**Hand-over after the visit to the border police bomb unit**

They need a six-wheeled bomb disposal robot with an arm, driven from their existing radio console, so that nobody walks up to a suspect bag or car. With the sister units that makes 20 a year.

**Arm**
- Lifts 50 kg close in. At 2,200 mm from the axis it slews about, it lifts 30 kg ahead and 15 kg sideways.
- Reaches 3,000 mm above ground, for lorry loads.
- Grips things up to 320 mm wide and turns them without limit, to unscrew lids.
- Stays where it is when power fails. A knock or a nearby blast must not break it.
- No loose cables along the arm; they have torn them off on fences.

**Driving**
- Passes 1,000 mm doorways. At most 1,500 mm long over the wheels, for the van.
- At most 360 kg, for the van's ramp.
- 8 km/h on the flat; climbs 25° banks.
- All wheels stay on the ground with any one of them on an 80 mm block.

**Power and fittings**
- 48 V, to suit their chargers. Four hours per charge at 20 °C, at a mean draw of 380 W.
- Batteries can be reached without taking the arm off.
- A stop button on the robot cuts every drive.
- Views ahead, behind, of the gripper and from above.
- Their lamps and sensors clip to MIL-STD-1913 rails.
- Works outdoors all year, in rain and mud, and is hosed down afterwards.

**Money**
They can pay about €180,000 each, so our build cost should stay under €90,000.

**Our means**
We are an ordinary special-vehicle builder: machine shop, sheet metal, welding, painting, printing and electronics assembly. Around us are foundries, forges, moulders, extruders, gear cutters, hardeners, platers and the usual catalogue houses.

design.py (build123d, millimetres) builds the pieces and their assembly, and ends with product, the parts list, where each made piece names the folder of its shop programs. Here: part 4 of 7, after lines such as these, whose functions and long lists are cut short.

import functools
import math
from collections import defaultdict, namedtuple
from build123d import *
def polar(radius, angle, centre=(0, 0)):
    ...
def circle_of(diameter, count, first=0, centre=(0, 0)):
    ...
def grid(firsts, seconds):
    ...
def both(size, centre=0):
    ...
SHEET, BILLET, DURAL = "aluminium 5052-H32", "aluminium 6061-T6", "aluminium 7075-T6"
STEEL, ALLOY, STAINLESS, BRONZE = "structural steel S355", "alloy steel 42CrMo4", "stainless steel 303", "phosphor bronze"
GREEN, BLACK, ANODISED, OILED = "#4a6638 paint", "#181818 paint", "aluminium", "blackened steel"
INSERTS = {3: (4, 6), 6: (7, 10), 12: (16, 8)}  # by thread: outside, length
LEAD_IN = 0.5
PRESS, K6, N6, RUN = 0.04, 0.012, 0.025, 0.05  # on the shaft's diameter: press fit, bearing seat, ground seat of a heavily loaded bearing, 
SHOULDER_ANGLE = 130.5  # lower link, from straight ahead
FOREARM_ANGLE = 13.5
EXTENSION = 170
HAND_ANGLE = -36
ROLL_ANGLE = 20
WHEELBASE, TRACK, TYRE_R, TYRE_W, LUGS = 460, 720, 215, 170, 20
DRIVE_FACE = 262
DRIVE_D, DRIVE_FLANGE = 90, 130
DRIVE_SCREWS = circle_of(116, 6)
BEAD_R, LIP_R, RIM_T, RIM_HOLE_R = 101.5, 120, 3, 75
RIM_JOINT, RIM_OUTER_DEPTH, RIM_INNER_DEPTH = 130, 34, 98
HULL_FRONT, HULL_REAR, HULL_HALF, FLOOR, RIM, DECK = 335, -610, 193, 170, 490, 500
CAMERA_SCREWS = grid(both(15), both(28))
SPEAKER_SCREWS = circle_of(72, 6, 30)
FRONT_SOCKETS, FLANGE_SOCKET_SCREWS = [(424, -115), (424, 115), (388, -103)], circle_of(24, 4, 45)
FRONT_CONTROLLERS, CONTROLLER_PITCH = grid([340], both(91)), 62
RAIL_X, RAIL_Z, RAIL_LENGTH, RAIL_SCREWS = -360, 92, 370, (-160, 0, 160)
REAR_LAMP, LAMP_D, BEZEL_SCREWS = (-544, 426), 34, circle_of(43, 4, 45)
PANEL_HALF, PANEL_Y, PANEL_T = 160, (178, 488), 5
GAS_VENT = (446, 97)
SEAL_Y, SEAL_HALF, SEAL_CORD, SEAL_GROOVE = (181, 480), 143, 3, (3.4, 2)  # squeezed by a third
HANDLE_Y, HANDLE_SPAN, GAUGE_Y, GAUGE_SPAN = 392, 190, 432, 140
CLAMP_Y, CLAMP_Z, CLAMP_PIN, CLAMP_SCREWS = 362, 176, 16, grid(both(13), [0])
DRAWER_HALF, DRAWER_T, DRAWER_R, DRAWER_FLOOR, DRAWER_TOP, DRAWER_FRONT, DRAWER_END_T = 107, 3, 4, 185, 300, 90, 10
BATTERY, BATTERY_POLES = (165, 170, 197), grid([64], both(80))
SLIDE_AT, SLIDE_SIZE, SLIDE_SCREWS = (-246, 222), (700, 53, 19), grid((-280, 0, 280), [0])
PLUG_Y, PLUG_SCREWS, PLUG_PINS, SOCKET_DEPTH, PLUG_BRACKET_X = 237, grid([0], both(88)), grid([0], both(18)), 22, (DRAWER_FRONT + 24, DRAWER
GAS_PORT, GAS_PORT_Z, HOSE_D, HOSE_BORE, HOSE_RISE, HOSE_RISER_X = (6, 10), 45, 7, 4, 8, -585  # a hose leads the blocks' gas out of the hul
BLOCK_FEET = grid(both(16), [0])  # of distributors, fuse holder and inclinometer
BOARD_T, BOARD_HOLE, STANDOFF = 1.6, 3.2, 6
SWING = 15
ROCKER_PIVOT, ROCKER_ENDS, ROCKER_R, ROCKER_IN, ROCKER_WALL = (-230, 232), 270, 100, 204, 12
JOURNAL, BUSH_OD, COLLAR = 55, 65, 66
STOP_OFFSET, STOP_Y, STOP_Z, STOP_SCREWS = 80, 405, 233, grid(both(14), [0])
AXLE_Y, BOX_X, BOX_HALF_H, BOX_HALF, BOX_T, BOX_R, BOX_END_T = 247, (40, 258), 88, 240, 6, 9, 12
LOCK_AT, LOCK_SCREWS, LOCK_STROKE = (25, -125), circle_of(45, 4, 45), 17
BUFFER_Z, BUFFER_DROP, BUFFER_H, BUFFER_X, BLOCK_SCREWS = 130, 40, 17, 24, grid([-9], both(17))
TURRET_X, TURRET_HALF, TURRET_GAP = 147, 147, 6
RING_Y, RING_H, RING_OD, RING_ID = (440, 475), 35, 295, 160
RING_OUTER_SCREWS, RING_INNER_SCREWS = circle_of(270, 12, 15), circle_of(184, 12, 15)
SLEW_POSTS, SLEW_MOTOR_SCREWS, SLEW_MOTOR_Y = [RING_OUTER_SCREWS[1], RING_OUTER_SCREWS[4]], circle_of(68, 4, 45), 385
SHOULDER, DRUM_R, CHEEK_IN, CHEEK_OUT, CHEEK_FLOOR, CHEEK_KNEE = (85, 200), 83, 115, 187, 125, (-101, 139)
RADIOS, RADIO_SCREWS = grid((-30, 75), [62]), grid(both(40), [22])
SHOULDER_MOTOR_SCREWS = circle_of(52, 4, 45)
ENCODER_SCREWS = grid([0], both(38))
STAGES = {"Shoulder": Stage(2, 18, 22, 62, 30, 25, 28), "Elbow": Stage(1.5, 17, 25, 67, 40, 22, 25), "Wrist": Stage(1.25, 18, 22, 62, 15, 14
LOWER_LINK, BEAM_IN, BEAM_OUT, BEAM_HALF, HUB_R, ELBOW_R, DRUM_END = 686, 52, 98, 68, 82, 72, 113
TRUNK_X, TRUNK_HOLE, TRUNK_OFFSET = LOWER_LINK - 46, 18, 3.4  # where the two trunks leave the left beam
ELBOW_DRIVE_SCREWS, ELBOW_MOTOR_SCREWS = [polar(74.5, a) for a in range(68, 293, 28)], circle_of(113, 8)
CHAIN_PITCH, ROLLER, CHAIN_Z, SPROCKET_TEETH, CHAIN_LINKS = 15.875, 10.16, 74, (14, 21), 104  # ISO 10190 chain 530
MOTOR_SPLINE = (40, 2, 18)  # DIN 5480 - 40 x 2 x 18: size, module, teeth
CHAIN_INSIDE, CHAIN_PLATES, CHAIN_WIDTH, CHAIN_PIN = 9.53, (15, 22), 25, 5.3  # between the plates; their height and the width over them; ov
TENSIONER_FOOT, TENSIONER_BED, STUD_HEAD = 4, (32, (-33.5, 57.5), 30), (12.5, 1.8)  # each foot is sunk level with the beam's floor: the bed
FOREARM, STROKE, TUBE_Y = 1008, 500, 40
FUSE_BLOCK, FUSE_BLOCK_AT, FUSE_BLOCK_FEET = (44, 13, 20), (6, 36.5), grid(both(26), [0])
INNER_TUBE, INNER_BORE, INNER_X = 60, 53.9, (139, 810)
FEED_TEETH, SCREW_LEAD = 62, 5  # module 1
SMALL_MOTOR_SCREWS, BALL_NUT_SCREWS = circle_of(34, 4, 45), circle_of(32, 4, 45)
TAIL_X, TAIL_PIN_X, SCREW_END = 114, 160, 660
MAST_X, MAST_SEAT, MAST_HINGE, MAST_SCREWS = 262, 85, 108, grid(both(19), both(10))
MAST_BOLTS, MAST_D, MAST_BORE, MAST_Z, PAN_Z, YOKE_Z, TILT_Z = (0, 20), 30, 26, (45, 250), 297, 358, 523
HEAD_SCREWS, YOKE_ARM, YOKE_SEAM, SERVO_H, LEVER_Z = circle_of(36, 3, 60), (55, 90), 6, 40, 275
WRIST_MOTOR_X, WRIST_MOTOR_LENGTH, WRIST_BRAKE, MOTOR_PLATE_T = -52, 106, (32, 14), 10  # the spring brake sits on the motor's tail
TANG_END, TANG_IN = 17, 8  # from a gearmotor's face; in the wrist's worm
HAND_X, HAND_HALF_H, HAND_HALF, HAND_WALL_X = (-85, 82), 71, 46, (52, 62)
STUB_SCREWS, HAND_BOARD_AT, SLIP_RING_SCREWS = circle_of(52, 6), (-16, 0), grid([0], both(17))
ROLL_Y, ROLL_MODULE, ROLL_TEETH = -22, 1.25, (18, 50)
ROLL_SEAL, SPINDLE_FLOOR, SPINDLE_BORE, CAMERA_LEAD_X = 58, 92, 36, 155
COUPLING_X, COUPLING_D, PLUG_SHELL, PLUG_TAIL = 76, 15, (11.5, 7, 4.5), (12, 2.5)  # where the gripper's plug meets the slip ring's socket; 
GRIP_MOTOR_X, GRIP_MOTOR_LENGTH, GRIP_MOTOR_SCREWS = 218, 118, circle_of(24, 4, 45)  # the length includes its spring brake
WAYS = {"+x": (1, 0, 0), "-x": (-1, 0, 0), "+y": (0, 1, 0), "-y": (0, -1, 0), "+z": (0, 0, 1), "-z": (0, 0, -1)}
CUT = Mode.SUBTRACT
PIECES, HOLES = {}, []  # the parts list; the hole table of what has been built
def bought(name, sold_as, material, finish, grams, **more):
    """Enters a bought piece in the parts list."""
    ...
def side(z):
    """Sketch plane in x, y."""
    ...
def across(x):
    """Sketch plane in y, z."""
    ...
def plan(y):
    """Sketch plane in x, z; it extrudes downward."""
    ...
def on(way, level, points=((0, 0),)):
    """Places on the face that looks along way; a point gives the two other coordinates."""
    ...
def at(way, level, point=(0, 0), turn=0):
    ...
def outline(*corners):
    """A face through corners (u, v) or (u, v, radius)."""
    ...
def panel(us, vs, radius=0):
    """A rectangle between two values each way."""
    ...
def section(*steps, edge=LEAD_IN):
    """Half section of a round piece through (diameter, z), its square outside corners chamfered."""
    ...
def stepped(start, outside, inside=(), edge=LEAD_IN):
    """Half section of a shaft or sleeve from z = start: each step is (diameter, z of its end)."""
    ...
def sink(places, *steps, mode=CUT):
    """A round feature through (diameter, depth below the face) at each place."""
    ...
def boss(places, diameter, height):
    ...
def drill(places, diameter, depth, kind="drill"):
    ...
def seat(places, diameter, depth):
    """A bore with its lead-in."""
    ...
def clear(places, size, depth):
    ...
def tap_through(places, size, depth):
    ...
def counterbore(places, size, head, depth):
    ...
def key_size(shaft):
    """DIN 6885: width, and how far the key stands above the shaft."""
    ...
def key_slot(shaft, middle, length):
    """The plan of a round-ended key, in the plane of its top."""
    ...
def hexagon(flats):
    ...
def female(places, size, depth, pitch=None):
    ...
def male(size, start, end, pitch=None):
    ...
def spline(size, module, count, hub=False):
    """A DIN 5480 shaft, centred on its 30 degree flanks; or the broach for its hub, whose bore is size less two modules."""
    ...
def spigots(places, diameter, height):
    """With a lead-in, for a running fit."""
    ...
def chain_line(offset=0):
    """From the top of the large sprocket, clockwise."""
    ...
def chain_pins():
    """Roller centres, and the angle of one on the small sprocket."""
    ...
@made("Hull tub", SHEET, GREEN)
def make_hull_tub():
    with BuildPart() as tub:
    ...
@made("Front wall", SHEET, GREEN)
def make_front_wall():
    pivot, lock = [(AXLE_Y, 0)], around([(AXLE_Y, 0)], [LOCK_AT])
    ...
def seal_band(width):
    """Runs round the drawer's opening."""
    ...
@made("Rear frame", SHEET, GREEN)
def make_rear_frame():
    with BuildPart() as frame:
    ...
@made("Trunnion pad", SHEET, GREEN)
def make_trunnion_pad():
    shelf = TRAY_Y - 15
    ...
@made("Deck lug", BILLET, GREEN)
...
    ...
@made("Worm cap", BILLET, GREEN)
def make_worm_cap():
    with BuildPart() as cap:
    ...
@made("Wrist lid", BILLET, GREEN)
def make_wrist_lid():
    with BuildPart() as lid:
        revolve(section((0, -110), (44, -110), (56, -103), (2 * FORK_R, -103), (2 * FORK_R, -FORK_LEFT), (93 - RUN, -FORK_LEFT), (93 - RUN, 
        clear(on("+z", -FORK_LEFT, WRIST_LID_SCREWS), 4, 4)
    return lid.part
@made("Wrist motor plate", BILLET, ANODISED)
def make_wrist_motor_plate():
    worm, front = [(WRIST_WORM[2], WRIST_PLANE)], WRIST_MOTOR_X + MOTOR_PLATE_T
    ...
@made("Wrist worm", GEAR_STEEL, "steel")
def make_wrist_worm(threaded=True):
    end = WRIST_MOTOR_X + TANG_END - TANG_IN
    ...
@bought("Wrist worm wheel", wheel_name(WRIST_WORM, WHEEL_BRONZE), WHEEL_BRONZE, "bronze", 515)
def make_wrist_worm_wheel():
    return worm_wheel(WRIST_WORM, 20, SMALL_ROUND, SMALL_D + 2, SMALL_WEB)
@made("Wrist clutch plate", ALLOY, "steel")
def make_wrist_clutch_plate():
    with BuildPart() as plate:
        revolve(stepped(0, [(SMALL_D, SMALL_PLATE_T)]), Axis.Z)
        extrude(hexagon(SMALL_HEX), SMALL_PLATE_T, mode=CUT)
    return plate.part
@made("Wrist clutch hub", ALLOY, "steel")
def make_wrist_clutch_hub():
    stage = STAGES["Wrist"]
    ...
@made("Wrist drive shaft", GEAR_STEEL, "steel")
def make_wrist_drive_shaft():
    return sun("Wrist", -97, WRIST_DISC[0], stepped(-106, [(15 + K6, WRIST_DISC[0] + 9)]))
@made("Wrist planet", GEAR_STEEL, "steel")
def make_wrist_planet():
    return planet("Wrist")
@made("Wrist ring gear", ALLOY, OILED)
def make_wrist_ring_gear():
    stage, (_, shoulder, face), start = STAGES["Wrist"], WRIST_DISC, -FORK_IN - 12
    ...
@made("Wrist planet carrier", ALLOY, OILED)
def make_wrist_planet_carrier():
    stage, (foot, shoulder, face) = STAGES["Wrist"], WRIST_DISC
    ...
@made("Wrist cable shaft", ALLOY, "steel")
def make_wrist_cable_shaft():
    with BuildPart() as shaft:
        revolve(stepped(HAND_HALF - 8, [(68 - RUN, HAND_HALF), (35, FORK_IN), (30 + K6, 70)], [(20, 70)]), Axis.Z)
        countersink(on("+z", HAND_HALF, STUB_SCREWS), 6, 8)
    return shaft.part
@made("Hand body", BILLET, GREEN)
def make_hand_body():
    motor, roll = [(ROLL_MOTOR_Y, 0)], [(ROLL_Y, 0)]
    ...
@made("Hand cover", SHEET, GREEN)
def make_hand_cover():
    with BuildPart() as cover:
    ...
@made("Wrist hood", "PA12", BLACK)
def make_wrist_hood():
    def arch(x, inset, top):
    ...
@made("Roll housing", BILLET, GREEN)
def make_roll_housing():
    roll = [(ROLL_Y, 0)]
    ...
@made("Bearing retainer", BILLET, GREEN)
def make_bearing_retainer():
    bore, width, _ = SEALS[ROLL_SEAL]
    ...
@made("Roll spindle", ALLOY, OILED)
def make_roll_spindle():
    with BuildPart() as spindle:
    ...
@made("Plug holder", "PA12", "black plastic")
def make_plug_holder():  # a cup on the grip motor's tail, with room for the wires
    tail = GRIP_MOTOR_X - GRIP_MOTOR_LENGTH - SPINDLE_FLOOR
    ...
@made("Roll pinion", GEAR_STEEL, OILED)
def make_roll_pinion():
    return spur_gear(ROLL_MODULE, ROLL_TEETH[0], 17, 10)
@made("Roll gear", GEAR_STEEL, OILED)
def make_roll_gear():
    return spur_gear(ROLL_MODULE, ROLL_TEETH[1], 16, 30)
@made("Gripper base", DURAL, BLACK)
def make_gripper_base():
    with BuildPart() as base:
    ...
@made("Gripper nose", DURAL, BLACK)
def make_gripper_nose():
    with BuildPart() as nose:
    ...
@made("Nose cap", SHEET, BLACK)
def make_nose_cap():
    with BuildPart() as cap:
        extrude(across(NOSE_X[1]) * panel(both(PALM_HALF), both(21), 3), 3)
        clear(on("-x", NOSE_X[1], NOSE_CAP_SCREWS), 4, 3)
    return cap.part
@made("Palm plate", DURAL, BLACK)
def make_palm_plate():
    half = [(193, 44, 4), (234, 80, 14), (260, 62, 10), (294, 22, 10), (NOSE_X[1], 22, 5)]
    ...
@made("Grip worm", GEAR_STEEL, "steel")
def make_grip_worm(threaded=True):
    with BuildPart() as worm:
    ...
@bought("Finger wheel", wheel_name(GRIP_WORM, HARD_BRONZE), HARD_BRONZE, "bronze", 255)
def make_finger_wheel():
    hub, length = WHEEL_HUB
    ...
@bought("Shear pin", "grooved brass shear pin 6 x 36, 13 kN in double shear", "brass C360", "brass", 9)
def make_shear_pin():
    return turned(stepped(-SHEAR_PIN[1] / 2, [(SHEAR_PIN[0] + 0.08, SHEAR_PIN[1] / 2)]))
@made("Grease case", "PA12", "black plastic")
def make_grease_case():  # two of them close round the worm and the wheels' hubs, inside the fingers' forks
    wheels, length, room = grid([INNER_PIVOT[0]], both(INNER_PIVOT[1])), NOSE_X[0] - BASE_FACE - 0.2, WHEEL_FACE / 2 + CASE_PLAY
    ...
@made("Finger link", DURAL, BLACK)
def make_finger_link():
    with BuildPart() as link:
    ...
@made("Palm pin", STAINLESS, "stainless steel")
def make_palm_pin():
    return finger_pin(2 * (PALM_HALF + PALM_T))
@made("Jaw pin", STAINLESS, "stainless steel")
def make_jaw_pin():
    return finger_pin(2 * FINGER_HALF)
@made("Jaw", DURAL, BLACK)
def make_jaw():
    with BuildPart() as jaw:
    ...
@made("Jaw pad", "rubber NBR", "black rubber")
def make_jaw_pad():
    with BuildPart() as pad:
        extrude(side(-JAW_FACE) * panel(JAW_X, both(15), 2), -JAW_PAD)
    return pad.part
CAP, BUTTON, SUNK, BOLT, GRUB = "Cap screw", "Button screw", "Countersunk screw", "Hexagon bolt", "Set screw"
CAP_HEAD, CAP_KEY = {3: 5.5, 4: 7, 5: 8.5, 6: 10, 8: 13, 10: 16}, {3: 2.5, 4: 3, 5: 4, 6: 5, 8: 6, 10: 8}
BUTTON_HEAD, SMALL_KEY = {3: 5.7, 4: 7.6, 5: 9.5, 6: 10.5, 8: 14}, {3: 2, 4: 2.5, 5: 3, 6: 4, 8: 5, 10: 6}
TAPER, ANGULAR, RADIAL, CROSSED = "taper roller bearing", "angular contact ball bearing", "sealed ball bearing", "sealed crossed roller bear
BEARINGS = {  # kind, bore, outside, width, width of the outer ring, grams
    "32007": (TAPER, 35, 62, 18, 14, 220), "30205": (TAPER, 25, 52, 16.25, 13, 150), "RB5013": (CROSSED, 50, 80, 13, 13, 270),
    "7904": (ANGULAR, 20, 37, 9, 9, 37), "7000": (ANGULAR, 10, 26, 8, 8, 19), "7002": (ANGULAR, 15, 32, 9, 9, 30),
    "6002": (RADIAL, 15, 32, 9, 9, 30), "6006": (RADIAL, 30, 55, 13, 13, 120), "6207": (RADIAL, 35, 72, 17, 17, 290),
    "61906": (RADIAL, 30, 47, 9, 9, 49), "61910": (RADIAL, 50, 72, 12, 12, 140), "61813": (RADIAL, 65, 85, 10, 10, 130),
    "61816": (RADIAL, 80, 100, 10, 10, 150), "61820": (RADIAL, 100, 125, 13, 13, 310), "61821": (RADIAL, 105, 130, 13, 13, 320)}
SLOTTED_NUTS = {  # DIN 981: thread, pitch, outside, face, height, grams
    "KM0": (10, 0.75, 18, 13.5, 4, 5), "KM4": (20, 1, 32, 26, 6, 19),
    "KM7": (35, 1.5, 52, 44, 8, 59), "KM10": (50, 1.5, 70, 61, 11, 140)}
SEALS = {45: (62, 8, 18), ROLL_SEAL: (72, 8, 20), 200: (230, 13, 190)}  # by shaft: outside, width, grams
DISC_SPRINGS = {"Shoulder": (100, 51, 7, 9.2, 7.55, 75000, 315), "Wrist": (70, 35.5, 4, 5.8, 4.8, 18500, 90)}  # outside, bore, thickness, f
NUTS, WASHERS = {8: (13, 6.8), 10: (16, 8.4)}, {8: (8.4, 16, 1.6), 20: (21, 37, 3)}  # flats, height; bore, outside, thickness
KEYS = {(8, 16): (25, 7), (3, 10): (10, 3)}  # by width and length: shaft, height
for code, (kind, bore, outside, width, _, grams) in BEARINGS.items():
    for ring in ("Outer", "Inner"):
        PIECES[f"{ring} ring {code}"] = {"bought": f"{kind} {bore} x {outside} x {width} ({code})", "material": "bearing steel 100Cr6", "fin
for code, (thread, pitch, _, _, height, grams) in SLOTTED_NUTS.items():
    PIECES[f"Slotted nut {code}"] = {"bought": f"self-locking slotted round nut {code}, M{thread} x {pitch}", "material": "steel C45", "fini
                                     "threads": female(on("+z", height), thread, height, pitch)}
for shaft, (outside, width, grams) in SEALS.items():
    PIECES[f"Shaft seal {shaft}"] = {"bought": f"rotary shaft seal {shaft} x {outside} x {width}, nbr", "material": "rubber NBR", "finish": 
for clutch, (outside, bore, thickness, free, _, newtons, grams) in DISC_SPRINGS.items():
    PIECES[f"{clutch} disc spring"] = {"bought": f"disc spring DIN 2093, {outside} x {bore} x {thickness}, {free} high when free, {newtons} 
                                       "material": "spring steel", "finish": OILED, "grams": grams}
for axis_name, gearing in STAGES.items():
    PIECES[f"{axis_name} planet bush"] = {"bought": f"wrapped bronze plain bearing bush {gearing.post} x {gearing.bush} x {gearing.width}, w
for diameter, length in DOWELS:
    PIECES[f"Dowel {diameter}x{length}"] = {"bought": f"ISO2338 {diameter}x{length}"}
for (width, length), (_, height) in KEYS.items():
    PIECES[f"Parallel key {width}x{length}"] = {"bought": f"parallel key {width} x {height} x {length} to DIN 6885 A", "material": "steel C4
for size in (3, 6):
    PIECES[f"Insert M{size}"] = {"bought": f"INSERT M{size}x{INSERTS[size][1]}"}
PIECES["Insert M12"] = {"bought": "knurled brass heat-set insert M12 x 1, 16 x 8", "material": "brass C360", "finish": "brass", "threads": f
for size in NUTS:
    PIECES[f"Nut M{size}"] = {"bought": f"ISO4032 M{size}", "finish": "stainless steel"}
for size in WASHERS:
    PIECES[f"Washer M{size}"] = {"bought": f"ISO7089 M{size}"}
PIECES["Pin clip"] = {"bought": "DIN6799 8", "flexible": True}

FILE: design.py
@functools.cache
def make_screw(kind, size, length):
    tip = min(0.12 * size, 0.6)
    key = {CAP: CAP_KEY[size], GRUB: size / 2}.get(kind, SMALL_KEY[size])
    if kind == CAP:
        head = [(size, 0), (CAP_HEAD[size], 0), (CAP_HEAD[size], 0.9 * size), (CAP_HEAD[size] - 0.18 * size, size)]
    elif kind == BUTTON:
        head = [(size, 0)] + [(share * BUTTON_HEAD[size], rise * 0.55 * size) for share, rise in ((1, 0), (1, 0.15), (0.88, 0.5), (0.52, 1))]
    else:
        head = [(size, -0.62 * size), (2.24 * size, 0)] if kind == SUNK else [(size, 0)]
    with BuildPart() as screw:
        revolve(section((0, -length), (size - 2 * tip, -length), (size, tip - length), *head, (0, head[-1][1]), edge=0), Axis.Z)
        if kind == BOLT:
            extrude(hexagon(CAP_HEAD[size]), 0.64 * size)
        else:
            extrude(side(head[-1][1]) * hexagon(key), -(0.35 if kind == BUTTON else 0.5) * size, mode=CUT)
    return screw.part


@functools.cache
def make_nut(size):
    flats, height = NUTS[size]
    with BuildPart() as nut:
        extrude(hexagon(flats), height)
        drill(on("-z", 0), size, height)
    return nut.part


def make_pin_clip():
    with BuildPart() as clip:
        with BuildSketch():
            Circle(8)
            Circle(4, mode=CUT)
            add(panel((0, 8), both(3.3)), mode=CUT)
        extrude(amount=1)
    return clip.part


def turned(half_section):
    with BuildPart() as piece:
        revolve(half_section, Axis.Z)
    return piece.part


@functools.cache
def make_dowel(diameter, length):
    return turned(stepped(0, [(diameter, length)], edge=diameter / 10))


@functools.cache
def make_washer(size):
    bore, outside, thickness = WASHERS[size]
    return turned(stepped(0, [(outside, thickness)], [(bore, thickness)], edge=0))


@bought("Shim", "shim ring 30 x 36.5 x 0.5, picked from 0.1 to 1 to set the bearings", "spring steel", "steel", 1)
def make_shim():
    return turned(stepped(0, [(36.5, 0.5)], [(30, 0.5)], edge=0))


@functools.cache
def make_planet_bush(name):
    stage = STAGES[name]
    return turned(stepped(0, [(stage.bush, stage.width)], [(stage.post, stage.width)], edge=0.3))


@functools.cache
def make_insert(size):
    outside, length = INSERTS[size]
    return turned(stepped(-length, [(outside, 0)], [(size, 0)], edge=0))


def raceway(code, play):
    kind, bore, outside, _, width, _ = BEARINGS[code]
    track = ((0.5, 0), (0.8, 1)) if kind == TAPER else ((0.5, 0), (0.5, 0.25), (0.75, 0.5), (0.5, 0.75), (0.5, 1))
    return [(bore + share * (outside - bore) - play, along * width) for share, along in track]


@functools.cache
def make_outer_ring(code):
    _, _, outside, _, width, _ = BEARINGS[code]
    return turned(section(*raceway(code, 0), (outside, width), (outside, 0), edge=0.3))


@functools.cache
def make_inner_ring(code):
    kind, bore, outside, width, _, _ = BEARINGS[code]
    rib = [(0.55 * bore + 0.45 * outside, width)] if kind == TAPER else []
    return turned(section(*raceway(code, 0.06), *rib, (bore, width), (bore, 0), edge=0.3))


@functools.cache
def make_slotted_nut(code):
    thread, _, outside, face, height, _ = SLOTTED_NUTS[code]
    with BuildPart() as nut:
        revolve(section((thread, 0), (face, 0), (outside, (outside - face) / 4), (outside, height), (thread, height), edge=0), Axis.Z)
        with PolarLocations(outside / 2, 4):
            Box(4, round(2 + outside / 16), 2 * height, mode=CUT)
    return nut.part


def lip_ring(shaft, outside, width):
    wall = (outside - shaft) / 4
    return turned(section((outside, 0), (outside, width), (shaft + wall, width), (shaft, width / 2), (shaft, 1), (shaft + wall, 1),
                          (shaft + 2 * wall, 0.7 * width), (outside - wall, 0.7 * width), (outside - wall, 0), edge=0))


@functools.cache
def make_shaft_seal(shaft):
    return lip_ring(shaft, *SEALS[shaft][:2])


@bought("V-ring", "V-ring face seal for a 66 mm shaft, nbr", "rubber NBR", "black rubber", 8)
def make_v_ring():  # its lip runs on the rocker's cover
    return turned(section((COLLAR - 2, 0), (76, 0), (76, 4), (71, 4.5), (84, 7.4), (83, 8.6), (COLLAR - 2, 5), edge=0))


@bought("Wiper", "rod wiper seal 60 x 68 x 5, nbr", "rubber NBR", "black rubber", 4)
def make_wiper():
    return lip_ring(INNER_TUBE, 68, 5)


@functools.cache
def make_disc_spring(clutch):  # as fitted
    outside, bore, thickness, _, height, _, _ = DISC_SPRINGS[clutch]
    return turned(section((outside, 0), (outside, thickness), (bore + 8, height), (bore, height), (bore, height - thickness), (outside - 4, 0), edge=0))


@functools.cache
def make_parallel_key(width, length):
    shaft, height = KEYS[width, length]
    with BuildPart() as key:
        extrude(across(key_size(shaft)[1]) * panel(both(width / 2), both(length / 2), width / 2), -height)
    return key.part


@bought("Drawer seal", "EPDM sponge gasket cord 3 x 3, endless", "foam", "black rubber", 6, flexible=True)
def make_drawer_seal():
    with BuildPart() as seal:
        extrude(seal_band(SEAL_CORD), SEAL_CORD, dir=(-1, 0, 0))
    return seal.part


@bought("Grommet", "push-in rubber grommet for a 9 mm hole", "rubber", "black rubber", 1)
def make_grommet():
    return turned(stepped(-BOX_T, [(9.1, 0), (13, 1.5)], [(5, 1.5)], edge=0.3))


@bought("Lead grommet", "slit rubber sealing grommet for a 6 mm hole and a 2 mm lead", "rubber", "black rubber", 1)
def make_lead_grommet():
    return turned(stepped(-6, [(6.8, 0), (8, 1.5)], [(2, 1.5)], edge=0.3))


@bought("Trunk grommet", "slit rubber diaphragm grommet for an 18 mm hole and two 6 mm cables", "rubber", "black rubber", 2)
def make_trunk_grommet():
    with BuildPart() as grommet:
        revolve(stepped(-6, [(TRUNK_HOLE + 0.8, 0), (TRUNK_HOLE + 4, 2)], [(TRUNK_HOLE - 2.5, -0.5), (0, 2)], edge=0.3), Axis.Z)
        drill(on("+z", 2, grid(both(TRUNK_OFFSET), [0])), 6, 2.5)
    return grommet.part


@bought("Flanged bush", "flanged bronze plain bearing bush 55 x 65 x 20", BRONZE, "bronze", 190)
def make_flanged_bush():
    return turned(stepped(0, [(75, 3), (BUSH_OD, 20)], [(JOURNAL, 20)]))


@bought("Standoff", "hexagon standoff M3 x 6, male to female", "brass C360", "brass", 1, threads=male(3, 0, -4) + female(on("+z", STANDOFF), 3, 5.2))
def make_standoff():
    with BuildPart() as standoff:
        extrude(hexagon(5.5), STANDOFF)
        boss(on("-z", 0), 3, 4)
        drill(on("+z", STANDOFF), 3, 5.2)
    return standoff.part


@bought("Tray mount", "rubber anti-vibration mount 14 x 15, M5", "rubber", "black rubber", 8, threads=male(5, 0, -10) + female(on("+z", 15), 5, 8))
def make_tray_mount():
    return turned(stepped(-10, [(5, 0), (14, 15)], [(0, 7), (5, 15)], edge=0))


@bought("Axle buffer", "rubber buffer 25 x 17, M8 stud", "rubber", "black rubber", 24, threads=male(8, 0, -16))
def make_axle_buffer():
    return turned(stepped(-16, [(8, 0), (25, BUFFER_H)]))


def stop_reach():
    """From the middle of a stop post to the rocker at the end of its swing."""
    return Vector(STOP_OFFSET, STOP_Y - ROCKER_PIVOT[1]).dot(Vector(polar(1, 90 + SWING))) - ROCKER_R


@bought("Rocker stop", "stop screw M10 x 80 with urethane bumper 20 x 10", "stainless steel 304", "stainless steel", 60, threads=male(10, 10, 90))
def make_rocker_stop():
    with BuildPart() as stop:
        revolve(stepped(0, [(20, 10), (10, 90)]), Axis.Z)
        extrude(side(90) * hexagon(5), -5, mode=CUT)
    return stop.part


SLEWING_RING = "bolted crossed roller bearing 160 x 295 x 35, static 173 kN"


def slewing_track(play):
    return [(d - play, z) for d, z in ((222, 0), (222, 10), (236, RING_H / 2), (222, 25), (222, RING_H))]


@bought("Slewing outer ring", SLEWING_RING, "bearing steel 100Cr6", "ground steel", 6546, threads=female(on("+z", RING_H, RING_OUTER_SCREWS), 10, RING_H))
def make_slewing_outer_ring():
    with BuildPart() as ring:
        revolve(section(*slewing_track(0), (RING_OD, RING_H), (RING_OD, 0)), Axis.Z)
        tap_through(on("-z", 0, RING_OUTER_SCREWS), 10, RING_H)
    return ring.part


@bought("Slewing inner ring", SLEWING_RING, "bearing steel 100Cr6", "ground steel", 4854)
def make_slewing_inner_ring():
    with BuildPart() as ring:
        revolve(section(*slewing_track(0.08), (RING_ID, RING_H), (RING_ID, 0)), Axis.Z)
        clear(on("-z", 0, RING_INNER_SCREWS), 10, RING_H)
    return ring.part


@bought("Needle bearing", "drawn cup needle bearing HK2016, 20 x 26 x 16", "bearing steel 100Cr6", "steel", 19)
def make_needle_bearing():
    return turned(stepped(0, [(26, 16)], [(20, 16)]))


@bought("Elbow chain", f"heavy roller chain 530, simplex, 50 kN, {CHAIN_WIDTH} over its pins, pre-stretched, {CHAIN_LINKS} pitches", ALLOY, OILED, 2100)
def make_elbow_chain():
    (height, width), pins = CHAIN_PLATES, chain_pins()[0]
    plates = Face(Wire(chain_line(height / 2))) - Face(Wire(chain_line(-height / 2)))
    with BuildPart() as chain:
        for z in (-width / 2, CHAIN_INSIDE / 2):
            extrude(side(z) * plates, (width - CHAIN_INSIDE) / 2, dir=(0, 0, 1))  # link plates
        boss(on("+z", -CHAIN_INSIDE / 2, pins), ROLLER, CHAIN_INSIDE)
        boss(on("+z", width / 2, pins) + on("-z", -width / 2, pins), CHAIN_PIN, (CHAIN_WIDTH - width) / 2)
    return chain.part


@bought("Press-in stud", "press-in stud M8 x 16, class 9.8, with a ribbed head", "steel", "zinc steel", 8, threads=male(8, 2.2, 16))
def make_press_in_stud():
    return turned(stepped(-STUD_HEAD[1], [(STUD_HEAD[0], 0), (8 + PRESS, 2.2), (8, 16)]))


BALL_SCREW = "ball screw and nut 12 x 5, thread 560 long, 8.8 kN"


@bought("Ball screw", BALL_SCREW, "hardened shaft steel", "ground steel", 510, threads=male(12, 100, SCREW_END, SCREW_LEAD) + male(10, 58, 52, 0.75))
def make_ball_screw():
    with BuildPart() as screw:
        revolve(stepped(52, [(10, 96), (14, 100), (12, SCREW_END)]), Axis.Z)
        extrude(key_slot(10, 64, 10), -3, mode=CUT)
    return screw.part


@bought("Ball nut", BALL_SCREW, "bearing steel 100Cr6", "ground steel", 140, threads=female(on("+z", 32), 12, 40, SCREW_LEAD))
def make_ball_nut():
    with BuildPart() as nut:
        revolve(stepped(-8, [(40, 0), (24, 32)], [(12, 32)], edge=0), Axis.Z)
        Box(30, 50, 80, mode=Mode.INTERSECT)
        clear(on("+z", 0, BALL_NUT_SCREWS), 4, 8)
    return nut.part


@bought("Tyre", "lugged tyre 17x7-8, puncture-proof", "rubber", "black rubber", 4200)
def make_tyre():
    bead, half, crown = (RIM_OUTER_DEPTH + RIM_INNER_DEPTH) / 2, TYRE_W / 2, TYRE_R - 14

    def ring(outside, inside):
        far = lambda run: [(r, -z, *more) for r, z, *more in run[::-1]]
        return Plane.XZ * outline(*outside, *far(outside), *far(inside), *inside)

    carcass = ring([(BEAD_R - 2.1, bead - 12), (BEAD_R - 2.1, bead, 5.5), (LIP_R + 1, bead), (138, half - 3, 24), (crown, half - 3, 52)],
                   [(crown - 8, 32), (crown - 22, half - 26), (150, half - 11), (LIP_R, bead - 12)])
    tread = ring([(162, half), (TYRE_R - 33, half - 5), (TYRE_R - 11, half - 26), (TYRE_R + 1, 20)], [(crown - 4, 34), (crown - 17, half - 23), (162, half - 12)])
    with BuildPart() as shoulders:
        for hand in (-1, 1):
            extrude(across(160) * outline(*[(y, hand * z) for y, z in ((-3, 30), (17, 34), (16, 58), (10, 90), (-16, 90), (-12, 56))]), 60)
            extrude(across(crown + 1) * panel((-1, 9), both(7, hand * 47)), 20, mode=CUT)
        extrude(tread, 30, both=True, mode=Mode.INTERSECT)
    with BuildPart() as chevron:
        arm = [(16, 9), (4, 17), (-3, 37), (-18, 34), (-11, 8), (-3, 4)]
        extrude(across(160) * outline(*arm, *[(y, -z) for y, z in arm[::-1]]), 60)
        extrude(across(crown + 5) * outline((10, -5), (10, 5), (2, 10), (2, -10)), 20, mode=CUT)
        extrude(tread, 30, both=True, mode=Mode.INTERSECT)
        Cylinder(TYRE_R, TYRE_W, rotation=(0, 0, 180), mode=Mode.INTERSECT)
    with BuildPart() as tyre:
        revolve(carcass, Axis.Z)
        revolve(Plane.XZ * panel((crown - 1, crown + 1), both(0.75)), Axis.Z)  # mould seam
        with PolarLocations(0, LUGS):
            add([chevron.part, shoulders.part.rotate(Axis.Z, 90 / LUGS)])
    return tyre.part

# ================================================================ gearmotors: z = 0 on the mounting face
def gearmotor(name, rating, grams, shaft_grams, threads=()):
    """Enters the case and the output shaft of a bought drive."""
    PIECES[name] = {"bought": rating, "material": BILLET, "finish": BLACK, "grams": grams, "threads": list(threads)}
    PIECES[f"{name} shaft"] = {"bought": rating, "material": "steel C45", "finish": "steel", "grams": shaft_grams}


gearmotor("Wheel motor", "brushless planetary gear motor 48 V 500 W, 25:1, with brake and encoder", 3600, 430)
gearmotor("Slewing motor", "brushless planetary gear motor 48 V 250 W, 169:1, with brake, slip clutch and multi-turn encoder", 3700, 250, female(on("+z", 0, SLEW_MOTOR_SCREWS), 6, 10))
gearmotor("Shoulder motor", "brushless planetary gear motor 48 V 600 W, 15:1, with brake and encoder", 2600, 90, female(on("+z", 0, SHOULDER_MOTOR_SCREWS), 5, 10))
gearmotor("Elbow motor", "brushless cycloidal gear motor 48 V 500 W, 200:1, 250 N m, with brake, slip clutch and encoder, shaft DIN 5480 W40", 4400, 1400, female(on("-z", 0, ELBOW_MOTOR_SCREWS), 5, 12))
gearmotor("Feed motor", "brushless planetary gear motor 48 V 150 W, 5:1, with brake and multi-turn encoder", 650, 46, female(on("+z", 0, SMALL_MOTOR_SCREWS), 4, 10))
gearmotor("Wrist motor", "brushless planetary gear motor 48 V 200 W, 28:1, with brake (0.14 N m) and encoder", 760, 40, female(on("+z", 0, SMALL_MOTOR_SCREWS), 4, 10))
gearmotor("Roll motor", "brushless planetary gear motor 48 V 90 W, 113:1, with brake and encoder", 850, 50, female(on("+z", 0, SMALL_MOTOR_SCREWS), 4, 10))
gearmotor("Grip motor", "brushless planetary gear motor 48 V 90 W, 246:1, with brake (0.05 N m) and encoder", 460, 20, female(on("+z", 0, GRIP_MOTOR_SCREWS), 3, 10))
gearmotor("Head servo", "servo actuator 48 V 10 W, strain wave 100:1, with CAN driver and encoder", 220, 43, female(on("-z", 0, HEAD_SCREWS), 4, 10))


def motor_case(diameter, length, pilot, collar, screws, size):
    gearhead = -round(0.45 * length)
    with BuildPart() as case:
        revolve(stepped(-length, [(diameter - 2, gearhead), (diameter, 0), (pilot - RUN, 3)], [(0, -20), (collar + RUN, 3)]), Axis.Z)
        tap_through(on("+z", 0, screws), size, 10)
    return case.part


def keyed_shaft(collar, shoulder, diameter, end):
    with BuildPart() as shaft:
        revolve(stepped(-20, [(collar, shoulder), (diameter + K6, end)]), Axis.Z)
        extrude(key_slot(diameter, (shoulder + end) / 2, end - shoulder - 2), -diameter / 3)
    return shaft.part


def tang_shaft(collar, shoulder, width):
    with BuildPart() as shaft:
        revolve(stepped(-20, [(collar, shoulder)], edge=0), Axis.Z)
        extrude(side(shoulder) * panel(both(collar / 2 - RUN), both((width - RUN) / 2), (width - RUN) / 2), TANG_END - shoulder)
    return shaft.part


@functools.cache
def make_wheel_motor():
    with BuildPart() as case:
        revolve(stepped(-50, [(DRIVE_D - RUN, 0), (DRIVE_FLANGE, 6), (DRIVE_D - RUN, 62)], [(0, -20), (25 + RUN, 62)]), Axis.Z)
        clear(on("-z", 0, DRIVE_SCREWS), 6, 6)
    return case.part


@functools.cache
def make_wheel_motor_shaft():
    return keyed_shaft(25, 67, 20, 104)


def make_slewing_motor():
    return motor_case(80, 185, 50, 26, SLEW_MOTOR_SCREWS, 6)


def make_slewing_motor_shaft():
    return keyed_shaft(26, 22, 20, 51)


def make_shoulder_motor():
    return motor_case(62, 172, 40, 25, SHOULDER_MOTOR_SCREWS, 5)


def make_shoulder_motor_shaft():
    return keyed_shaft(25, 14, 20, 32)


def make_elbow_motor():
    with BuildPart() as case:
        revolve(stepped(-76, [(90, 0), (124 - RUN, 52)], [(0, -20), (48 + RUN, 52)]), Axis.Z)
        tap_through(on("-z", 0, ELBOW_MOTOR_SCREWS), 5, 12)
    return case.part


def make_elbow_motor_shaft():
    with BuildPart() as shaft:
        revolve(stepped(-20, [(48, 54)]), Axis.Z)
        extrude(side(54) * spline(*MOTOR_SPLINE), 36)
    return shaft.part


def make_feed_motor():
    return motor_case(42, 100, 24, 14, SMALL_MOTOR_SCREWS, 4)


def make_feed_motor_shaft():
    return keyed_shaft(14, 12, 10, 24)


def make_wrist_motor():
    drive = motor_case(42, WRIST_MOTOR_LENGTH, 24, 14, SMALL_MOTOR_SCREWS, 4)
    with BuildPart() as case:
        add(drive)
        revolve(stepped(-WRIST_MOTOR_LENGTH - WRIST_BRAKE[1], [(WRIST_BRAKE[0], 1 - WRIST_MOTOR_LENGTH)]), Axis.Z)
    return case.part


def make_wrist_motor_shaft():
    return tang_shaft(14, 8, 7)


def make_roll_motor():
    return motor_case(42, 145, 24, 14, SMALL_MOTOR_SCREWS, 4)


def make_roll_motor_shaft():
    return keyed_shaft(14, 12, 10, 29)


def make_grip_motor():
    return motor_case(32, GRIP_MOTOR_LENGTH, 16, 10, GRIP_MOTOR_SCREWS, 3)


def make_grip_motor_shaft():
    return tang_shaft(10, 8, 5)


def make_head_servo():
    with BuildPart() as case:
        revolve(stepped(0, [(44, 38)], [(0, 20), (16 + RUN, 38)]), Axis.Z)
        tap_through(on("-z", 0, HEAD_SCREWS), 4, 10)
    return case.part


def make_head_servo_shaft():
    with BuildPart() as shaft:
        revolve(stepped(20, [(16, SERVO_H), (10, SERVO_H + 20)]), Axis.Z)
        extrude(side(SERVO_H + 4) * panel((4, 6), both(5)), 16, mode=CUT)
    return shaft.part


LOCK_ACTUATOR = "linear actuator 24 V 10 W, 200 N, self-locking, with end switches"


@bought("Lock actuator", LOCK_ACTUATOR, BILLET, BLACK, 240)
def make_lock_actuator():
    with BuildPart() as case:
        revolve(stepped(-80, [(32, -6), (58, 0), (25.8, 4)], [(0, -41), (8 + RUN, 4)]), Axis.Z)
        clear(on("+z", 0, LOCK_SCREWS), 5, 6)
    return case.part


@bought("Lock actuator rod", LOCK_ACTUATOR, "stainless steel 304", "steel", 22, threads=male(8, 4, 16))
def make_lock_actuator_rod():
    return turned(stepped(-40, [(8, 16)]))


# ================================================================ electrics and fittings
ENCODER, ELBOW_ENCODER = (f"multi-turn absolute ring encoder 5 V, 17 bit, bore {bore}" for bore in (30, 20))
SLIP_RING = "capsule slip ring 24 mm, 18 circuits of 5 A, with a keyed socket in its rotor"
STOP_SWITCH = "emergency stop button 22 mm, two break contacts 6 A"
TOGGLE_CLAMP = "horizontal toggle clamp 900 N, locks past centre"
DRIVING_CAMERA = "colour and infrared driving camera 12 V 6 W with two LED lamps"
UNIT_SCREWS = grid(both(CONTROLLER_PITCH / 2), [0])
UNIT_THREADS = female(on("-z", 0, UNIT_SCREWS), 6, 12)


@bought("Encoder", ENCODER, BILLET, "black plastic", 60)
def make_encoder():
    with BuildPart() as case:
        revolve(stepped(0, [(84, 8)], [(44, 8)]), Axis.Z)
        counterbore(on("+z", 8, ENCODER_SCREWS), 3, 3, 8)
    return case.part


@bought("Encoder rotor", ENCODER, "stainless steel 304", "steel", 40)
def make_encoder_rotor():
    return turned(stepped(0, [(43.9, 8)], [(30 + RUN, 8)]))


@bought("Elbow encoder", ELBOW_ENCODER, BILLET, "black plastic", 60)
def make_elbow_encoder():
    with BuildPart() as case:
        revolve(stepped(0, [(84, 8)], [(34, 8)]), Axis.Z)
        Box(60, 90, 20, mode=Mode.INTERSECT)
        counterbore(on("+z", 8, ENCODER_SCREWS), 3, 3, 8)
    return case.part


@bought("Elbow encoder rotor", ELBOW_ENCODER, "stainless steel 304", "steel", 35)
def make_elbow_encoder_rotor():
    return turned(stepped(0, [(33.9, 8)], [(20 + RUN / 2, 8)]))


@bought("Slip ring", SLIP_RING, BILLET, "black plastic", 35, threads=female(on("+z", 0, SLIP_RING_SCREWS), 3, 5))
def make_slip_ring():
    with BuildPart() as case:
        revolve(stepped(-26, [(24, -5), (41, 0), (23.8, 10)], [(0, -20), (13, 10)]), Axis.Z)
        tap_through(on("+z", 0, SLIP_RING_SCREWS), 3, 5)
    return case.part


def plug_shell(play=0):
    """Its flat keys the contacts, and turns the slip ring's rotor."""
    diameter, _, flat = PLUG_SHELL
    return Face(Wire.make_circle(diameter / 2 - play)) - panel((flat - play, diameter), both(diameter))


@bought("Slip ring rotor", SLIP_RING, "PA6", "black plastic", 10)
def make_slip_ring_rotor():
    nose = COUPLING_X - HAND_WALL_X[0]
    with BuildPart() as rotor:
        revolve(stepped(-20, [(13 - RUN, 11), (COUPLING_D, nose)]), Axis.Z)
        extrude(side(nose) * plug_shell(), -PLUG_SHELL[1] - LEAD_IN, mode=CUT)
    return rotor.part


@bought("Gripper plug", "keyed blind-mating circular plug 15 mm, 18 poles of 5 A", "PA6-GF30", "black plastic", 8)
def make_gripper_plug():
    face = COUPLING_X + LEAD_IN - SPINDLE_FLOOR
    with BuildPart() as plug:
        revolve(stepped(face, [(COUPLING_D, LEAD_IN), (PLUG_TAIL[0] - 0.2, PLUG_TAIL[1])]), Axis.Z)
        extrude(side(face) * plug_shell(RUN / 2), -PLUG_SHELL[1])
        chamfer(plug.faces().sort_by(Axis.Z)[0].edges(), 1)
    return plug.part


@bought("Battery", "sealed lead battery 12 V 40 Ah with central degassing", "ABS", "dark grey plastic", 12500)
def make_battery():
    with BuildPart() as block:
        extrude(panel(both(BATTERY[0] / 2), both(BATTERY[2] / 2), 5), BATTERY[1])
        for span in ((62, 100), (-100, -62)):
            extrude(side(BATTERY[1]) * panel((45, 90), span), -18, mode=CUT)
        boss(on("+z", BATTERY[1] - 18, BATTERY_POLES), 14, 6)
        drill(on("+z", BATTERY[1], grid([0], both(GAS_PORT_Z))), *GAS_PORT)  # the ends of the duct over the cells' valves
    return block.part


@bought("Port stopper", "stopper for a battery's 6 mm degassing port", "PP", "#c8281e plastic", 1)
def make_port_stopper():
    return turned(stepped(-7, [(GAS_PORT[0] + 0.1, 0), (9, 2)]))

@bought("Gas hose", "battery degassing hose 7 x 4, acid-proof EPDM, with four push-in tees", "rubber", "black rubber", 30, flexible=True)
def make_gas_hose():
    level, ports = battery_top() + HOSE_RISE, grid(battery_xs(), [GAS_PORT_Z])
    start = Plane((ports[-1][0] + 6, level, GAS_PORT_Z), z_dir=(-1, 0, 0))
    with BuildLine() as way:
        FilletPolyline(start.origin, (HOSE_RISER_X, level, GAS_PORT_Z), (HOSE_RISER_X, *GAS_VENT), (HULL_REAR + 1, *GAS_VENT), radius=14)
    with BuildPart() as hose:
        add(Solid.sweep(Face(Wire.make_circle(HOSE_D / 2, start)), way.wire()))
        boss(on("+x", start.origin.X, [(level, GAS_PORT_Z)]), HOSE_D, 2)
        boss(on("-y", level, ports), GAS_PORT[0] + 0.1, HOSE_RISE + 7)
        add(Solid.sweep(Face(Wire.make_circle(HOSE_BORE / 2, start)), way.wire()), mode=CUT)
        drill(on("+y", level, ports), HOSE_BORE - 1, HOSE_RISE + 7)
    return hose.part


@bought("Gas vent", "flame-arresting vent M5 with sintered disc and hose barb", "stainless steel 316", "stainless steel", 3, threads=male(5, 0, -PANEL_T))
def make_gas_vent():
    barb = [(HOSE_BORE - 0.5, -PANEL_T - 9), (HOSE_BORE + 0.15, -PANEL_T - 7), (HOSE_BORE + 0.15, -PANEL_T)]
    with BuildPart() as vent:
        revolve(section((2.5, barb[0][1]), *barb, (5, -PANEL_T), (5, 0), (9.5, 0), (9.5, 1), (6.5, 3), (2.5, 3), edge=0), Axis.Z)
        extrude(side(3) * hexagon(3), -2, mode=CUT)
    return vent.part


@bought("Battery socket", "blind-mating battery socket 80 V 160 A, finger-proof", "PA6-GF30", "black plastic", 140)
def make_battery_socket():  # the live half, on the drawer: its sleeves lie deep in the insulator
    with BuildPart() as socket:
        extrude(panel(both(14), both(97), 5), 4)
        extrude(panel(both(14), both(40), 5), SOCKET_DEPTH)
        seat(on("+z", SOCKET_DEPTH, PLUG_PINS), 10, 20)
        clear(on("-z", 0, PLUG_SCREWS), 6, 4)
    return socket.part


@bought("Battery plug", "blind-mating battery plug 80 V 160 A", "PA6-GF30", "black plastic", 120, threads=female(on("-z", 0, PLUG_SCREWS), 6, 12))
def make_battery_plug():  # in the hull: its pins are dead once the drawer is out
    face = DRAWER_FRONT + SOCKET_DEPTH + 1 - PLUG_BRACKET_X[1]
    with BuildPart() as plug:
        extrude(panel(both(16), both(97), 5), 12)
        extrude(panel(both(11), both(38), 6), face)
        spigots(on("-z", face, PLUG_PINS), 10, 18)
        tap_through(on("-z", 0, PLUG_SCREWS), 6, 12)
    return plug.part


def finned_unit(width, height):
    with BuildPart() as unit:
        extrude(panel(both(38), both(width / 2), 3), height)
        for x in range(-28, 29, 14):
            extrude(side(height) * panel(both(3.5, x), both(width)), -6, mode=CUT)
        tap_through(on("-z", 0, UNIT_SCREWS), 6, 12)
    return unit.part


@bought("Wheel controller", "brushless motor controller 48 V 20 A, 45 A peak, CAN, with brake output", BILLET, BLACK, 260, threads=UNIT_THREADS)
def make_wheel_controller():
    return finned_unit(56, 34)


@bought("Converter", "DC-DC converter 48 V to 24 V, 200 W", BILLET, "aluminium", 450, threads=UNIT_THREADS)
def make_converter():
    return finned_unit(120, 32)


@bought("Video unit", "four-channel video encoder with fibre converter 24 V 12 W", BILLET, "dark grey paint", 420, threads=UNIT_THREADS)
def make_video_unit():
    return finned_unit(140, 38)


@bought("Contactor", "contactor 100 A, coil 24 V 2 W", "PA6-GF30", "black plastic", 200, threads=UNIT_THREADS)
def make_contactor():
    with BuildPart() as contactor:
        extrude(panel(both(38), both(12), 11), 12)
        boss(on("+z", 0), 46, 52)
        boss(on("+z", 52, grid(both(12), [0])), 8, 10)
        tap_through(on("-z", 0, UNIT_SCREWS), 6, 12)
    return contactor.part


def footed_block(height):
    with BuildPart() as block:
        extrude(panel(both(20), both(8), 4), 4)
        extrude(panel(both(12), both(8), 2), height)
        clear(on("+z", 4, BLOCK_FEET), 3, 4)
    return block.part


@bought("Distributor", "distribution block with keyed sockets for power, CAN and two coaxial lines, 60 V 16 A", "PA6-GF30", "black plastic", 20)
def make_distributor():
    return footed_block(14)


@bought("Fuse holder", "blade fuse holder with a 58 V 7.5 A fuse", "PA6-GF30", "black plastic", 15)
def make_fuse_holder():
    return footed_block(22)


@bought("Fuse block", "two-way mini blade fuse block 30 A with keyed sockets, fuses 58 V 7.5 A and 10 A", "PA6-GF30", "black plastic", 22)
def make_fuse_block():
    length, width, height = FUSE_BLOCK
    with BuildPart() as block:
        extrude(panel(both(length / 2 + 8), both(width / 2), 4), 4)
        extrude(panel(both(length / 2), both(width / 2), 2), height)
        clear(on("+z", 4, FUSE_BLOCK_FEET), 3, 4)
    return block.part


@bought("Inclinometer", "two-axis inclinometer 24 V 0.5 W, CAN", "PA6-GF30", "black plastic", 25)
def make_inclinometer():
    return footed_block(16)


@bought("Pole fuse", "battery pole clip with two fuses, 58 V: 100 A main, 15 A charging", "PA6-GF30", "#c8281e plastic", 70)
def make_pole_fuse():
    with BuildPart() as fuse:
        extrude(panel(both(16), both(16), 4), 20)
        drill(on("-z", 0), 14, 6)
    return fuse.part


@bought("Main switch", "sealed rotary main switch M12, 60 V 10 A", "PA6", "black plastic", 25, threads=male(12, 0, -12))
def make_main_switch():
    with BuildPart() as switch:
        revolve(stepped(-24, [(10.5, -12), (12, 0), (20, 8)]), Axis.Z)
        extrude(side(8) * panel(both(9), both(2.5), 2), 7)
    return switch.part


DRAWER_SLIDE = "telescopic ball slide 700 x 53 x 19, full extension, 120 kg a pair, with lock-out and release lever"


def slide_member(play):
    half = [(18.5 + play, -play), (18.5 + play, 5 - play), (22.5 + play, 5 - play), (22.5 + play, 13 + play)]
    return across(-SLIDE_SIZE[0] / 2) * outline(*half, *[(-y, z) for y, z in half[::-1]])


@bought("Slide rail", DRAWER_SLIDE, "galvanised steel DX51D", "zinc steel", 800, threads=female(on("+z", SLIDE_SIZE[2], SLIDE_SCREWS), 5, 6))
def make_slide_rail():
    length, height, width = SLIDE_SIZE
    with BuildPart() as rail:
        extrude(across(-length / 2) * panel(both(height / 2), (3, width), 2), length)
        extrude(slide_member(RUN), length, mode=CUT)
        tap_through(on("+z", width, SLIDE_SCREWS), 5, 6)
    return rail.part


@bought("Slide runner", DRAWER_SLIDE, "galvanised steel DX51D", "zinc steel", 1100, threads=female(on("-z", 0, SLIDE_SCREWS), 4, 10))
def make_slide_runner():
    with BuildPart() as runner:
        extrude(slide_member(0), SLIDE_SIZE[0])
        tap_through(on("-z", 0, SLIDE_SCREWS), 4, 10)
    return runner.part


@bought("Radio", "radio transceiver 24 V 10 W", BILLET, "aluminium", 260)
def make_radio():
    with BuildPart() as radio:
        extrude(panel(both(46), both(32), 4), 26)
        counterbore(on("+z", 26, RADIO_SCREWS), 4, 22, 26)
    return radio.part


@bought("Antenna", "whip antenna on a spring base, M12", "TPU", "black plastic", 190, threads=male(12, 0, -14))
def make_antenna():
    coils = [(d, z + rise) for z in range(26, 100, 8) for d, rise in ((27, 0), (33, 2.5), (33, 5.5))]
    return turned(section((0, -14), (12, -14), (12, 0), (24, 0), (24, 24), *coils, (27, 106), (18, 114), (18, 152), (13, 156), (13, 232), (8, 240), (6, 394), (0, 396), edge=0))


@bought("Panel socket", "sealed circular socket M12 with cap, 60 V 4 A", "stainless steel 304", "stainless steel", 18, threads=male(12, 0, -8))
def make_panel_socket():
    with BuildPart() as socket:
        revolve(stepped(-8, [(12, 0), (20, 2), (17, 14)], [(0, 12), (9, 14)]), Axis.Z)
        extrude(hexagon(19), 5)
    return socket.part


@bought("Ready lamp", "LED pilot lamp M12, green, 24 V 0.5 W", "PC", "#22a048 plastic", 10, threads=male(12, 0, -16))
def make_ready_lamp():
    return turned(section((0, -16), (12, -16), (12, 0), (18, 0), (18, 8), (14, 13), (0, 15)))


@bought("Stop switch", STOP_SWITCH, "PA6", "#e0c020 plastic", 55, threads=male(22, 0, -14))
def make_stop_switch():
    return turned(stepped(-44, [(20, -14), (22, 0), (34, 20)], [(0, 4), (16, 20)]))


@bought("Stop button", STOP_SWITCH, "PA6", "#c8281e plastic", 15)
def make_stop_button():
    return turned(stepped(4, [(16, 23), (32, 40)], edge=2))


@bought("Flange socket", "sealed circular socket with flange and cap, 60 V 4 A", "stainless steel 304", "stainless steel", 25)
def make_flange_socket():
    with BuildPart() as socket:
        revolve(stepped(-8, [(11.8, 0), (32, 2), (16, 10)], [(0, 8), (9, 10)]), Axis.Z)
        clear(on("+z", 2, FLANGE_SOCKET_SCREWS), 3, 2)
    return socket.part


@bought("Screw plug", "screw plug DIN 908 M22 x 1.5", "steel", "zinc steel", 48, threads=male(22, 0, -14))
def make_screw_plug():
    with BuildPart() as plug:
        revolve(stepped(-14, [(22, 0), (27, 4)]), Axis.Z)
        extrude(side(4) * hexagon(10), -7.5, mode=CUT)
    return plug.part


@bought("Breather", "breather vent M12", "PA6", "black plastic", 12, threads=male(12, 0, -8))
def make_breather():
    return turned(stepped(-8, [(12, 0), (20, 6), (30, 18), (12, 24)], edge=1))


@bought("Headlamp", "flanged LED spot lamp 24 V 5 W, 34 mm", "PC", "#b8ccff plastic", 40)
def make_headlamp():
    with BuildPart() as lamp:
        revolve(section((0, -18), (LAMP_D - 0.1, -18), (LAMP_D - 0.1, 0), (50, 0), (50, 2), (36, 2), (32, 4), (20, 5.5), (0, 6.5)), Axis.Z)
        clear(on("+z", 2, BEZEL_SCREWS), 3, 2)
    return lamp.part


CAMERA_EYES = [((0, 0), 22), ((0, -26), 19), ((0, 26), 19)]


@bought("Driving camera", DRIVING_CAMERA, BILLET, BLACK, 130)
def make_driving_camera():
    with BuildPart() as camera:
        extrude(panel(both(20), both(44), 20), 14)
        chamfer(camera.faces().sort_by(Axis.Z)[-1].edges(), 1)
        boss(on("-z", 0), 26, 26)
        extrude(side(14) * panel(both(3), both(26)), -3, mode=CUT)
        for centre, diameter in CAMERA_EYES:
            drill(on("+z", 14, [centre]), diameter, 3)
        counterbore(on("+z", 14, CAMERA_SCREWS), 3, 3, 14)
    return camera.part


@bought("Camera window", DRIVING_CAMERA, "glass", "clear", 6)
def make_camera_window():
    with BuildPart() as window:
        extrude(side(11) * panel(both(3), both(26)), 2)
        for centre, diameter in CAMERA_EYES:
            boss(on("+z", 11, [centre]), diameter, 2)
    return window.part


@bought("Zoom camera", "zoom camera 24 V 12 W with LED ring, colour and infrared", BILLET, BLACK, 850)
def make_zoom_camera():
    with BuildPart() as camera:
        sink(on("+x", 80, [(0, 43)]), (85, 0), (85, 34), (80, 38), (74, 146), (66, 150), mode=Mode.ADD)
        sink(on("+x", 80, [(0, 43)]), (77, 0), (75, 8), (44, 8), (40, 14))
        boss(on("+z", 0), 42, 14)
        drill(on("-z", 0), 10, 21)
        extrude(side(4) * panel((4, 6), both(5)), 17)
    return camera.part


@bought("Loudspeaker", "waterproof loudspeaker with microphone, 8 ohm 5 W", "ABS", "#3a4a34 plastic", 110)
def make_loudspeaker():
    with BuildPart() as speaker:
        revolve(stepped(-28, [(60, 0), (80, 3)]), Axis.Z)
        drill(on("+z", 3, [p for ring in range(1, 5) for p in circle_of(14 * ring, 6 * ring)] + [(0, 0)]), 4.5, 5)
        clear(on("+z", 3, SPEAKER_SCREWS), 3, 3)
    return speaker.part


@bought("Tow eye", "swivel towing eye M10, 7 kN", "alloy steel 42CrMo4", "#2c3826 paint", 130, threads=male(10, 0, -14))
def make_tow_eye():
    with BuildPart() as eye:
        revolve(section((0, -14), (10, -14), (10, 0), (44, 0), (44, 6), (30, 14), (0, 14)), Axis.Z)
        extrude(plan(5) * outline((-21, 2), (21, 2), (21, 36, 20), (-21, 36, 20)), 10)
        drill(on("+y", 5, [(0, 22.5)]), 15, 10)
    return eye.part


@bought("Accessory rail", "accessory rail MIL-STD-1913, 370 long", BILLET, BLACK, 140)
def make_accessory_rail():
    half = [(0, 7.8), (3.4, 7.8), (6.2, 10.6), (6.7, 10.6), (9.4, 7.9)]
    with BuildPart() as rail:
        extrude(across(-RAIL_LENGTH / 2) * outline(*half, *[(y, -z) for y, z in half[::-1]]), RAIL_LENGTH)
        with BuildSketch(plan(9.4)):
            with GridLocations(10, 0, 36, 1):
                Rectangle(5.2, 22)
        extrude(amount=3, mode=CUT)
        counterbore(on("+y", 9.4, grid(RAIL_SCREWS, [0])), 4, 6.4, 9.4)
    return rail.part


@bought("Drawer handle", "bow handle 190 x 45, M6", "stainless steel 304", "stainless steel", 160, threads=female(on("-z", 0, grid([0], both(HANDLE_SPAN / 2))), 6, 13))
def make_drawer_handle():
    with BuildPart() as handle:
        with BuildLine(Plane.YZ):
            FilletPolyline((-HANDLE_SPAN / 2, 0), (-HANDLE_SPAN / 2, 40), (HANDLE_SPAN / 2, 40), (HANDLE_SPAN / 2, 0), radius=16)
        with BuildSketch():
            with Locations((0, -HANDLE_SPAN / 2)):
                Circle(6)
        sweep()
        tap_through(on("-z", 0, grid([0], both(HANDLE_SPAN / 2))), 6, 13)
    return handle.part


@bought("Charge panel", "charging socket and battery gauge 48 V", "ABS", "grey plastic", 90, threads=female(on("-z", 0, grid([0], both(GAUGE_SPAN / 2))), 5, 8))
def make_charge_panel():
    with BuildPart() as gauge:
        extrude(panel(both(24), both(78), 4), 8)
        boss(on("+z", 8, [(0, 46)]), 34, 12)
        drill(on("+z", 20, [(0, 46)]), 26, 1)
        boss(on("+z", 19, [(0, 46)]), 7, 2)  # the cap's rivet
        extrude(side(8) * panel(both(15), (-24, 8), 2), -1, mode=CUT)
        sink(on("+z", 8, [(0, -52)]), (12, -3), (13, -2), (19, -2), (22, 0), mode=Mode.ADD)  # test button
        sink(on("+z", 8, grid(both(18), (-70, 22, 70))), (3, -1.6), (5.5, -0.4), (5.5, 0), mode=Mode.ADD)  # screw heads
        tap_through(on("-z", 0, grid([0], both(GAUGE_SPAN / 2))), 5, 8)
    return gauge.part


@bought("Clamp base", TOGGLE_CLAMP, "stainless steel 304", "stainless steel", 50)
def make_clamp_base():
    with BuildPart() as base:
        extrude(panel(both(19), both(12), 3), 3)
        extrude(panel(both(7.5), both(9)), 30)
        extrude(side(3) * panel(both(5), (-6, 9)), 27, mode=CUT)
        boss(on("+x", -8, [(0, CLAMP_PIN)]), 5, 16)
        clear(on("-z", 0, CLAMP_SCREWS), 5, 3)
    return base.part


@bought("Clamp lever", TOGGLE_CLAMP, "stainless steel 304", "#d8281e plastic", 45)
def make_clamp_lever():
    with BuildPart() as lever:
        extrude(across(-4.95) * panel((-6, 40), both(6, CLAMP_PIN), 5.9), 9.9)
        extrude(plan(80) * panel(both(9), both(7, CLAMP_PIN), 5), 46)
        boss(on("+z", PANEL_T, [(0, 24)]), 9, 8)
        drill(on("-x", -5, [(0, CLAMP_PIN)]), 5 + RUN, 10)
    return lever.part


@bought("Clamping lever", "clamping lever M8 x 14", "zinc", "white paint", 70, threads=male(8, 0, 14))
def make_clamping_lever():
    with BuildPart() as lever:
        revolve(stepped(0, [(8, 14), (14, 22), (19, 42)]), Axis.Z)
        extrude(plan(5) * outline((0, 28), (-74, 50, 3), (-74, 58, 3), (0, 41)), 10)
    return lever.part


# ================================================================ assembly
PLACES, BODIES, JOINS, ORDER = defaultdict(list), defaultdict(list, hull=[]), [], []
HERE, FLIP, ABOUT_TURN = Location(), Rot(180, 0, 0), Rot(0, 180, 0)
SIDES = (("right", 1, "+z", HERE), ("left", -1, "-z", ABOUT_TURN))

ROBOT = Location(Plane((0, 0, 0), x_dir=(0, -1, 0), z_dir=(-1, 0, 0)))
AXLE = ROBOT * Pos(HULL_FRONT, AXLE_Y)
ROCKERS = {name: ROBOT * Pos(*ROCKER_PIVOT) * turn for name, _, _, turn in SIDES}
WHEELS = {f"{row} {name}": ROBOT * Pos(x, TYRE_R) * turn * Pos(0, 0, DRIVE_FACE)
          for name, _, _, turn in SIDES for row, x in (("rear", -WHEELBASE), ("middle", 0), ("front", WHEELBASE))}
CLAMPS = {name: at("-x", HULL_REAR, (CLAMP_Y, hand * CLAMP_Z), 90 - 90 * hand) for name, hand, _, _ in SIDES}
SLEW = ROBOT * Pos(TURRET_X, 0)
TURRET = SLEW * Pos(0, DECK)
LOWER = TURRET * Pos(*SHOULDER) * Rot(0, 0, SHOULDER_ANGLE)
FORE = LOWER * Pos(LOWER_LINK, 0) * Rot(0, 0, FOREARM_ANGLE - SHOULDER_ANGLE)
TUBE = FORE * Pos(0, TUBE_Y)
MAST = FORE * at("+y", MAST_HINGE, (MAST_X, 0))
WRIST = FORE * Pos(FOREARM + EXTENSION, 0)
HAND = WRIST * Rot(0, 0, HAND_ANGLE - FOREARM_ANGLE)
ROLL = HAND * Pos(0, ROLL_Y) * Rot(ROLL_ANGLE, 0, 0)
TILT = at("+y", 7 - YOKE_ARM[1], (0, TILT_Z))


def point(frame, *local):
    return [round(v, 3) for v in (frame * Pos(*local)).position]


def heading(frame, way, length=1):
    return [round(v * length, 6) for v in (frame * Pos(WAYS.get(way, way))).position - frame.position]
